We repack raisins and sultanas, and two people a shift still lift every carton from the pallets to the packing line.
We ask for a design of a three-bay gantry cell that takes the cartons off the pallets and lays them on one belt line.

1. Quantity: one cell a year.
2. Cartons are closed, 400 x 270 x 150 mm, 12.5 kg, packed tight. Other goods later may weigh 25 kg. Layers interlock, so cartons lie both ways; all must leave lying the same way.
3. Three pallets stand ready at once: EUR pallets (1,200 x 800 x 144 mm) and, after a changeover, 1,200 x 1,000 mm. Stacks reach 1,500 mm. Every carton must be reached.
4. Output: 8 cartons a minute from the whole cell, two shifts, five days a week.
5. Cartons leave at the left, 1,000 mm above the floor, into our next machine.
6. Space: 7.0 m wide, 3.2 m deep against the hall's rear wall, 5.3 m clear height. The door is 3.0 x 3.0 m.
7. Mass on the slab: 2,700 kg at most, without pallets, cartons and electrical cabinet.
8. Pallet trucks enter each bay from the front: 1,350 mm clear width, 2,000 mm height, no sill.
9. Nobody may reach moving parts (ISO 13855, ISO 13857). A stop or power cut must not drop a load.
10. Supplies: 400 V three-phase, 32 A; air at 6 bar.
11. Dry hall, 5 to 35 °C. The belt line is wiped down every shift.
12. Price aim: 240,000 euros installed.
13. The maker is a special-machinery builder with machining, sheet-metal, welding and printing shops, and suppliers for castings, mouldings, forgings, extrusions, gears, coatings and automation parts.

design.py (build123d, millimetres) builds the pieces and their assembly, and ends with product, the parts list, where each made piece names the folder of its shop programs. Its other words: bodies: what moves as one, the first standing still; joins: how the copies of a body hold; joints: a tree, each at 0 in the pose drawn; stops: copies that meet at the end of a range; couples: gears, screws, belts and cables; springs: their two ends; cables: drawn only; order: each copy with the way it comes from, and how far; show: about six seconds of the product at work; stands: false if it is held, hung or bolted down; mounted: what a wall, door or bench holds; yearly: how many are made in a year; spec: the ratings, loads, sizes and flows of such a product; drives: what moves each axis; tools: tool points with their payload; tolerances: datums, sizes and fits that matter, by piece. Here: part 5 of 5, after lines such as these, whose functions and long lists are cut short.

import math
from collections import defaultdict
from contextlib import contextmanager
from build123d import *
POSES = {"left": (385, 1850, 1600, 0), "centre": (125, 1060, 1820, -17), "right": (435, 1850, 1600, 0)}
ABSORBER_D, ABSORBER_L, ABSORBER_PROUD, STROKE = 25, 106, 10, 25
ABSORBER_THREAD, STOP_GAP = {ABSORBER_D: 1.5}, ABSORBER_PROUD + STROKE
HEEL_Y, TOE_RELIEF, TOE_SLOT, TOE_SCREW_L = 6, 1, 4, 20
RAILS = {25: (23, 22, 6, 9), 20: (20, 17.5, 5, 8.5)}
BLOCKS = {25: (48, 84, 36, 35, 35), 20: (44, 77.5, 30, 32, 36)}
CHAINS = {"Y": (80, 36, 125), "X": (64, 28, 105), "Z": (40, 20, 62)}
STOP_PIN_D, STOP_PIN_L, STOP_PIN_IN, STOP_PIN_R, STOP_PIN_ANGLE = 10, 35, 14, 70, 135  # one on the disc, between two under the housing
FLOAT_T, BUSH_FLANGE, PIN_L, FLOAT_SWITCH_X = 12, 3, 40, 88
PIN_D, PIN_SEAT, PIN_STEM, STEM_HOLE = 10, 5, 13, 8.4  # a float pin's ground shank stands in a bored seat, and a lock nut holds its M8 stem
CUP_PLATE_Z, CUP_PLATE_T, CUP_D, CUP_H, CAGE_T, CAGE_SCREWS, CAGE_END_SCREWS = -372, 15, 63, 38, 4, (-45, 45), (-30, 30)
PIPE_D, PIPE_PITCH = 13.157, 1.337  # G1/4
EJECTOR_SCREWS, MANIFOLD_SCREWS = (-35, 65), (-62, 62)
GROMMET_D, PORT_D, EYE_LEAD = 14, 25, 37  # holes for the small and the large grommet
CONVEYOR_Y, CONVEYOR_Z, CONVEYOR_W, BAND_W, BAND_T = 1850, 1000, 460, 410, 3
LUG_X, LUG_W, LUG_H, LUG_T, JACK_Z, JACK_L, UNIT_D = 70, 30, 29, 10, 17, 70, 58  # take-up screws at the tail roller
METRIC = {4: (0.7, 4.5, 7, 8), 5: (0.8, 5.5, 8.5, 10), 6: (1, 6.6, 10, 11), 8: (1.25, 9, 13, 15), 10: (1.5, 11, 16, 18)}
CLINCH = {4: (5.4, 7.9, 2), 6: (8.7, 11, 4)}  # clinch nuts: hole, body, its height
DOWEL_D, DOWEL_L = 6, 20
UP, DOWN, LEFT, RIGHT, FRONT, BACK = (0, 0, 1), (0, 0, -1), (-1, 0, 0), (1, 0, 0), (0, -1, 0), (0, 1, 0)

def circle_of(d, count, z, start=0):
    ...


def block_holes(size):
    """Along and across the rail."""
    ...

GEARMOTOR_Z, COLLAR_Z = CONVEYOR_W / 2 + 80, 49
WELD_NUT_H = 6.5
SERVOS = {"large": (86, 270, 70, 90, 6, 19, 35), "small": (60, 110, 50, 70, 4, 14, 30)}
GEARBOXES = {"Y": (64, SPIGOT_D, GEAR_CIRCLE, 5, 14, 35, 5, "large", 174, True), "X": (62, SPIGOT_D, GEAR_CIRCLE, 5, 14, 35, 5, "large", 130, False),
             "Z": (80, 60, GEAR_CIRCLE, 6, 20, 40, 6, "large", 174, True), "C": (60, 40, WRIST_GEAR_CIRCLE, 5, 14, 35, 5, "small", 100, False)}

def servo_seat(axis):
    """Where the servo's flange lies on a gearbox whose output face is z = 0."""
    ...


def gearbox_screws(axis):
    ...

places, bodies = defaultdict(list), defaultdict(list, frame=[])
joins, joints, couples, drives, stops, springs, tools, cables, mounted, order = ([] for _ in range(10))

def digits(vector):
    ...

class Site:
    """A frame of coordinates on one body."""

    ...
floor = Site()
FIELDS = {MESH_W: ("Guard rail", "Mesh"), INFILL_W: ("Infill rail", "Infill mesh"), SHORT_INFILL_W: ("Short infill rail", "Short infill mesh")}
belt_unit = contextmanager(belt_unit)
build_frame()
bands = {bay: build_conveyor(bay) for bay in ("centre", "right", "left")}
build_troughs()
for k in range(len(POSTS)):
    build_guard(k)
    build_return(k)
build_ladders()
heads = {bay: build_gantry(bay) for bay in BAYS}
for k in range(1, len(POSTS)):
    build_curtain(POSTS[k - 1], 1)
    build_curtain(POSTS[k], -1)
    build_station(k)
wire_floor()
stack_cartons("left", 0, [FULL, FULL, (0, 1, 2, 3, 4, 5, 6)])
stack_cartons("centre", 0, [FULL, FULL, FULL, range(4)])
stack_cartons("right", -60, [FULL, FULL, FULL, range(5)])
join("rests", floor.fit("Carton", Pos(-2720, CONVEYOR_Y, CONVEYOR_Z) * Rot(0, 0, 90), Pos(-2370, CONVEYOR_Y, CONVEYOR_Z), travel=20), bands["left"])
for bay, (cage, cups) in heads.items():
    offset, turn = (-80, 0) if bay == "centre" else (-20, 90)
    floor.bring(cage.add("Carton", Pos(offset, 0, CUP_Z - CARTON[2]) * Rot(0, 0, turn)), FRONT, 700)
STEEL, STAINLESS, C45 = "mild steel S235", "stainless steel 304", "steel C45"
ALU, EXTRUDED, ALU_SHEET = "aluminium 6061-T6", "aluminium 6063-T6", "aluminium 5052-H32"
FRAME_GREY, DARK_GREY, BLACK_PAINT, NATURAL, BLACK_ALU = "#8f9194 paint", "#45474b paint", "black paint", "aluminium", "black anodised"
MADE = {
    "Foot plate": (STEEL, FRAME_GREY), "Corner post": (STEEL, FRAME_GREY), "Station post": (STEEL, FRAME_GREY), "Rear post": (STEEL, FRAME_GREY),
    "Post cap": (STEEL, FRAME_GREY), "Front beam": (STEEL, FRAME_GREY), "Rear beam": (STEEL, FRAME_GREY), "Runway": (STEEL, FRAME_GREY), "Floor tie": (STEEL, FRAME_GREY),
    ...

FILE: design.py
def bought(name, grams, material=ALU, finish="aluminium", threads=(), **more):
    return {"bought": name, "material": material, "finish": finish, **({"grams": grams} if grams else {}), **({"threads": list(threads)} if threads else {}), **more}


def thread(male, d, pitch, start, end):
    return {"male": male, "d": d, "pitch": pitch, "from": digits(start), "to": digits(end)}


def tapped(m, points, way, depth):
    return [thread(False, m, METRIC[m][0], p, Vector(p) - Vector(way) * depth) for p in points]


def stem(d, pitch, length, start=0):
    return [thread(True, d, pitch, (0, 0, start), (0, 0, start - length))]


def guide_block(size, grams):
    return bought(f"linear ball guide size {size}, rail and blocks", grams, "bearing steel 100Cr6", "steel", tapped(RAILS[size][2], [(x, y, BLOCKS[size][2]) for x, y in block_holes(size)], UP, 8))


def gearbox_parts(axis, name, grams, finish):
    *_, circle, m, _, _ = SERVOS[GEARBOXES[axis][7]]
    seat = Site(servo_seat(axis))
    holes = tapped(GEARBOXES[axis][3], gearbox_screws(axis), DOWN, 11) + tapped(m, [seat.point(p) for p in circle_of(circle, 4, 0, 45)], seat.way(UP), 16)
    return {f"{axis} gearbox": bought(name, grams[0], ALU, finish, holes), f"{axis} gearbox input": bought(name, grams[1], C45, "steel"), f"{axis} gearbox output": bought(name, grams[2], C45, "steel")}


def servo_parts(piece, name, grams):
    return {piece: bought(name, grams[0], ALU, "#2c2d30 paint"), piece + " rotor": bought(name, grams[1], C45, "steel")}


def chain_parts(axis, *pieces):
    name = f"energy chain {CHAINS[axis][0]} x {CHAINS[axis][1]}, bend radius {CHAINS[axis][2]}, with end links and strain-relief combs"
    return {piece: bought(name, 0, "PA6-GF30", "black plastic") for piece in (*pieces, f"{axis} end link")}


ROLLER_RING, BEARING_UNIT, GEARMOTOR = "crossed-roller bearing 35 x 95 x 15", "flange bearing unit, bore 20, stainless", "worm geared motor 400 V 0.25 kW, 52 rpm, hollow shaft 20, with torque arm"
BOUGHT = {
    **{mesh: bought("welded wire mesh 22 x 98 x 2.5", 0, STEEL, BLACK_PAINT) for _, mesh in FIELDS.values()},
    **{f"{axis} rail": bought(f"linear ball guide size {size}, rail and blocks", 0, "bearing steel 100Cr6", "steel") for axis, size in (("Y", 25), ("X", 20), ("Z", 20))},
    **{piece: bought(f"cable grommet {d} / {d - 6}", 0, "rubber EPDM", "black rubber") for piece, d in (("Grommet", GROMMET_D), ("Large grommet", PORT_D))},
    "Guard plug": bought("ribbed end plug for tube 25 x 25", 0, "LDPE", "black plastic"),
    "Guard post plug": bought("ribbed end plug for tube 25 x 50", 0, "LDPE", "black plastic"),
    "Gate plug": bought("ribbed end plug for tube 40 x 40", 0, "LDPE", "black plastic"),
    "Gate grommet": bought("ribbed end plug for tube 40 x 40 with cable entry", 0, "LDPE", "black plastic"),
    "Guide block 25": guide_block(25, 450), "Guide block 20": guide_block(20, 300),
    **{f"{axis} belt": bought("toothed belt HTD 8M x 30, steel-corded polyurethane", 0, "TPU", "black rubber") for axis in "YX"},
    **{f"Bearing {size} {ring}": {"bought": f"BEARING {size}"} for size in (6005, 6002) for ring in ("inner", "outer")},  # sealed, 2RS
    **{f"Bearing 6006 {ring}": bought("sealed ball bearing 6006-2RS, 30 x 55 x 13", grams, "bearing steel 100Cr6", "steel") for ring, grams in (("inner", 40), ("outer", 80))},
    "Wave washer": bought("wave spring washer for a 6006 bearing, 54 x 47, 3 high when free", 5, "spring steel", "steel"),
    "Drive pulley": bought("toothed pulley HTD 32-8M, 32 wide between two flanges, steel, bore 36 H7", 0, C45, "blackened steel"),
    "Pinion": bought("spur gear module 2, 40 teeth, 20 wide, bore 25 with keyway, induction-hardened and ground", 0, C45, "steel"),
    "Rack": bought("rack module 2, 16 x 25, induction-hardened and ground, cut and drilled to order", 0, C45, "steel"),
    "Oiler": bought("single-point lubricator 15 ml, food-grade oil, with its holder and felt", 80, "PA6", "black plastic"),
    "Shock absorber": bought("hydraulic shock absorber M25 x 1.5, stroke 25, 136 J", 300, C45, "blackened steel", stem(ABSORBER_D, ABSORBER_THREAD[ABSORBER_D], ABSORBER_L)),
    "Absorber nut": bought("lock nut M25 x 1.5", 0, C45, "blackened steel", [thread(False, ABSORBER_D, ABSORBER_THREAD[ABSORBER_D], (0, 0, 0), (0, 0, 8))]),
    "End switch": bought("photo-electric proximity switch M8 x 1, 24 V, range 40", 0, STAINLESS, "stainless steel", stem(8, 1, 30)),
    "Float switch": bought("inductive switch M8 x 1, 24 V, range 6 on all metals", 0, STAINLESS, "stainless steel", stem(8, 1, 30)),
    "Coupling": bought("bellows coupling 30 / 30, 60 N m, with slit clamp hubs and their screws", 0, ALU, "aluminium"),
    **servo_parts("Servo 750 W", "AC servo motor 400 V 750 W, 2.4 N m, 3000 rpm, absolute encoder, IP65", (3400, 1200)),
    **servo_parts("Servo 1.5 kW", "AC servo motor 400 V 1.5 kW, 4.8 N m, 3000 rpm, 8 N m spring brake 24 V, absolute encoder, IP65", (4400, 1500)),
    **servo_parts("Servo 200 W", "AC servo motor 400 V 200 W, 0.64 N m, 3000 rpm, absolute encoder, IP65", (800, 300)),
    **gearbox_parts("Y", "right-angle planetary gearbox size 60, 10:1, with slit clamp hub", (1900, 450, 550), "#3a3b3e paint"),
    **gearbox_parts("X", "planetary gearbox size 60, 10:1, with slit clamp hub", (900, 170, 450), "aluminium"),
    **gearbox_parts("Z", "right-angle planetary gearbox size 80, 10:1, with slit clamp hub", (3200, 550, 1100), "#3a3b3e paint"),
    **gearbox_parts("C", "planetary gearbox size 60, 50:1, with slit clamp hub", (600, 180, 380), "aluminium"),
    **chain_parts("Y", "Y chain", "Y chain centre"), **chain_parts("X", "X chain left", "X chain centre", "X chain right"), **chain_parts("Z", "Z chain", "Z chain centre"),
    "Pinion key": bought("parallel key DIN 6885 A 8 x 7 x 18", 0, C45, "steel"), "Roller key": bought("parallel key DIN 6885 A 6 x 6 x 50", 0, STAINLESS, "stainless steel"),
    "Roller ring outer": bought(ROLLER_RING, 380, "bearing steel 100Cr6", "steel"), "Roller ring inner": bought(ROLLER_RING, 210, "bearing steel 100Cr6", "steel"),
    "Lip seal": bought("radial lip seal 60 x 75 x 8", 0, "rubber NBR", "black rubber"), "Dowel": {"bought": "ISO2338 8x20"},
    "Cheek dowel": {"bought": f"ISO2338 {DOWEL_D}x{DOWEL_L}"}, "Stop pin": {"bought": f"ISO2338 {STOP_PIN_D}x{STOP_PIN_L}"},
    "Float pin": bought(f"headed guide pin {PIN_D} h6 x {PIN_SEAT + PIN_L}, M8, hardened and ground", 0, "bearing steel 100Cr6", "steel", stem(8, 1.25, PIN_STEM)),
    "Ball bushing": bought("linear ball bushing KH1026, 10 x 17 x 26", 15, "bearing steel 100Cr6", "steel"),
    "Ejector": bought("multi-stage vacuum ejector 6 bar, -60 kPa, with check valve, blow-off port, vacuum switch and silencer", 750, ALU, "aluminium", tapped(5, [(x, 0, 0) for x in EJECTOR_SCREWS], DOWN, 10)),
    "Manifold": bought("vacuum manifold, 8 push-in ports with flow limiters", 350),
    "Suction cup": bought(f"bellows suction cup {CUP_D}, G1/4", 0, "TPU", "#a6bd5a rubber", stem(PIPE_D, PIPE_PITCH, 7)),
    "Hose fitting": bought("push-in fitting G1/4, tube 6", 0, "brass C360", "chrome", stem(PIPE_D, PIPE_PITCH, 7)),
    "Valve terminal": bought("valve terminal 24 V with bus node and inputs", 750, ALU, "#b9bbbe plastic"),
    "Height sensor": bought("laser distance sensor 24 V, range 600", 45, "ABS", "black plastic"),
    "IO box": bought("bus input module 24 V, four M12 sockets", 160, "PA6-GF30", "black plastic"),
    "Terminal box": bought("terminal box 220 x 120 x 90 with keyed sockets and a cable entry strip", 0, ALU, DARK_GREY),
    "Connector box": bought("connector box with heavy-duty sockets 400 V 32 A and air inlet G1/2", 0, ALU, DARK_GREY),
    "Junction box": bought("junction box 130 x 56 x 55 with terminals and glands", 0, "PC", "light grey plastic"),
    "Air cabinet": bought("enclosure with filter-regulator and pressure switch 24 V", 0, ALU, "#dcdcdc paint"),
    "Light curtain": bought("safety light curtain 24 V, type 4, resolution 14, 1500 field", 2400, ALU, "#2c2d30 paint"),
    "Push button": bought("push button 22 mm, 24 V", 0, "PA6", "light grey plastic", stem(22, 1, 14)),
    "Green lamp": bought("pilot lamp 22 mm, 24 V LED", 0, "PC", "#2fe08a plastic", stem(22, 1, 14)),
    "Stop button": bought("emergency stop button 22 mm, two break contacts", 0, "PA6", "#d9442b plastic", stem(22, 1, 14)),
    "Stop collar": bought("emergency stop collar 58", 0, "PC", "#e3a82b plastic"),
    "Button nut": bought("button lock nut M22 x 1", 0, "PA6", "black plastic", [thread(False, 22, 1, (0, 0, 0), (0, 0, 6))]),
    "Contact block": bought("holder with contact or lamp blocks for a 22 mm device, 24 V, with its clamp screw", 30, "PA6", "black plastic"),
    "Beacon": bought("signal beacon 70, 24 V LED", 350, "PC", "#19a862 plastic"),
    **{piece: bought(f"conveyor belt {BAND_W} wide, polyurethane, spliced in place", 0, "TPU", "#2a3a66 rubber") for piece in ("Belt", "Long belt")},
    "Flange bearing": bought(BEARING_UNIT, 0, STAINLESS, "stainless steel"),
    "Bearing insert": bought(BEARING_UNIT, 0, "stainless steel 420", "steel", tapped(6, [(0, 15, 28)], BACK, 5)),
    "Gearmotor": bought(GEARMOTOR, 9500, ALU, "#85888c paint"), "Gearmotor shaft": bought(GEARMOTOR, 480, C45, "steel", tapped(6, [(0, 17.5, COLLAR_Z)], BACK, 7)),
    "Photo-eye": bought("diffuse photo-eye 24 V, range 400, on its bracket", 70, "ABS", "black plastic"),
    "Coach bolt": bought("cup head square neck bolt ISO 8678 M8 x 25, A2", 0, STAINLESS, "stainless steel", stem(8, 1.25, 22, -3)),
    "Flange screw": bought(f"flanged button head screw M6 x {TOE_SCREW_L}, ISO 7380-2, 10.9", 0, "bolt steel 23MnB4", "blackened steel", stem(6, METRIC[6][0], TOE_SCREW_L)),
    "Lock nut M8": {"bought": "ISO7040 M8"}, "Lock nut M5": {"bought": "ISO7040 M5"}, "Switch nut": {"bought": "ISO4035 M8x1"},
    "Jack screw": {"bought": f"ISO4017 M8x{JACK_L}"}, "Jack nut": {"bought": "ISO4035 M8"}, "Rack screw": {"bought": "ISO10642 M5x25"},
    **{f"Clinch nut M{m}": {"bought": f"CLINCH M{m}"} for m in CLINCH},  # M6: the hardened grade for stainless sheet
    "Weld nut": bought("square weld nut DIN 928 M8, A2", 0, STAINLESS, "stainless steel", tapped(8, [(0, 0, 0)], DOWN, WELD_NUT_H)),
    **{f"Earth lug M{m}": bought(f"ring terminal M{m} for the earth wire", 0, "copper", "steel") for m in (4, 6)},
    # Screws and threaded pins on the gantries and rollers are set with medium thread locker; the conveyor's are A2.
    **{f"Set screw {size}": {"bought": f"ISO4026 {size}"} for size in ("M5x6", "M6x6", "M6x10")},
    **{piece: {"bought": "ISO4762 " + piece.split()[1]} for piece in places if piece.startswith("Screw ")},
    "Pallet": bought("EUR pallet 1200 x 800", 25000, "pine", "pine", prop=True),
    "Carton": bought("carton of raisins, 12.5 kg", 12500, "card", "#eceae6 paint", prop=True),
}


# Each cheek is lined up and screwed on; then its two dowel holes are reamed through it and the piece that carries it.
REAMED_TOGETHER = [[f"{axis} profile", f"{side} drive cheek"] for axis in "YX" for side in ("Left", "Right")]
REAMED_TOGETHER += [["Carriage plate", cheek] for cheek in ("Gear cheek", "Bearing cheek")]


def moves(**axes):
    """Values of each axis for the left, centre and right bay."""
    return {f"{bay} {axis.replace('belt', 'drive roller')}": value for axis, values in axes.items() for bay, value in zip(POSES, values)}


product = {
    "name": "Three-bay gantry carton depalletiser",
    "yearly": 1,
    "pieces": {**{piece: {"folder": piece.lower().replace("-", "").replace(" ", "_"), "material": material, "finish": finish} for piece, (material, finish) in MADE.items()}, **BOUGHT},
    "bodies": dict(bodies),
    "joins": joins,
    "joints": joints,
    "stops": stops,
    "couples": couples,
    "springs": springs,
    "drives": drives,
    "tools": tools,
    "tolerances": {"together": REAMED_TOGETHER},
    # The cabinet stands apart and is left out; its looms plug into the connector box, and reach each bay's terminal box in the troughs.
    # 400 V three-phase, 32 A feed, through the cabinet's isolator and a breaker for each drive:
    #   Y and X servos, 750 W, 2 A (6 A peak): one drive channel each, 12 mm hybrid cable 4 x 1.5 mm2 with the encoder pair; X through the Y chain.
    #   Z servos, 1.5 kW, 4 A (12 A peak): one channel each, 12 mm hybrid cable with encoder and brake pairs, through the Y and X chains.
    #   C servos, 200 W, 0.7 A (2.1 A peak): one channel each, 8 mm hybrid cable 4 x 0.5 mm2, through all three chains and the mast's web.
    #   Conveyor gearmotors, 0.25 kW, 0.8 A: one inverter each, 10 mm cable 4 x 1.5 mm2 by way of the junction box.
    #   Earth: 10 mm2 from the connector box to its own screw on the frame, 4 mm2 from each junction box to its conveyor; each motor's earth core bonds the link that carries it.
    # 24 V, 10 A from the cabinet's supply, fused for each bay:
    #   Z brakes, 0.6 A each, from the drive's safe brake output.
    #   Bus and 24 V, 8 mm cable: terminal box, bridge IO box (X switches), carriage IO box (Z switches), valve terminal (ejector and blow-off valve, vacuum and float switch, height sensor).
    #   Y switches, and the air pressure switch on a 6 mm lead, to the terminal box.
    #   Stations (7 mm, 12 cores) and light curtains (6 mm), two channels each, to the safety controller: it stops the drives, closes the brakes and takes the torque off.
    #   Y needs 0.35 s to stop from full speed, for which ISO 13855 asks 560 behind the curtain. Nearer to it, the drives' safely limited speed falls with the distance,
    #   to 200 mm/s at the front row of cartons: 0.08 s, which asks 160 of the 166 there. Their safely limited position keeps each head 120 from the mesh.
    # Air, 6 bar, from the lockable shut-off valve at the cabinet: connector box, air cabinet, terminal boxes, 10 mm hose through the three chains, valve terminal, ejector, manifold, eight cups.
    #   At -60 kPa a cup holds 104 N on the 47 mean diameter of its bellows, 830 N in all. 25 kg at 2.5 m/s2 asks 310, and is gripped in the middle; a 12.5 kg carton gripped 80 off asks 45 of a cup.
    #   The ejector's valve is normally open and the air stays on at a stop, so a carton isn't dropped; the blow-off valve lets it go.
    "cables": cables,
    "order": order,
    "show": [
        {"move": moves(Z=(200, 0, 200), Y=(0, 790, 0), X=(0, 250, 0), C=(0, 17, 0), belt=(300,) * 3), "seconds": 1.2},
        {"move": moves(Z=(200, -255, 200), Y=(-1370, 790, -1370), X=(-380, 250, -480), C=(-90, 17, -90), belt=(750,) * 3), "seconds": 1.7},
        {"move": moves(Z=(-440, 150, -290), Y=(-1370, 790, -1370), X=(-380, 250, -480), C=(-90, 17, -90), belt=(1050,) * 3), "seconds": 1.1},
        {"move": moves(Z=(200, 150, 200), Y=(-1370, -600, -1370), X=(-380, -50, -480), C=(-90, -73, -90), belt=(1500,) * 3), "seconds": 1.6},
        {"move": moves(Z=(200, -510, 200), Y=(0, -600, 0), X=(0, -50, 0), C=(0, -73, 0), belt=(1950,) * 3), "seconds": 1.6},
        {"move": moves(Z=(0, 0, 0), Y=(0, -600, 0), X=(0, -50, 0), C=(0, -73, 0), belt=(2200,) * 3), "seconds": 0.9},
    ],
    "stands": False,
    "mounted": mounted,  # the floor anchors belong to the building
    "spec": {"grams": 2350000, "volts": 400, "watts": 10350, "loads": [{"on": tool["on"], "newtons": 310, "way": list(DOWN), "at": tool["at"]} for tool in tools]},
}
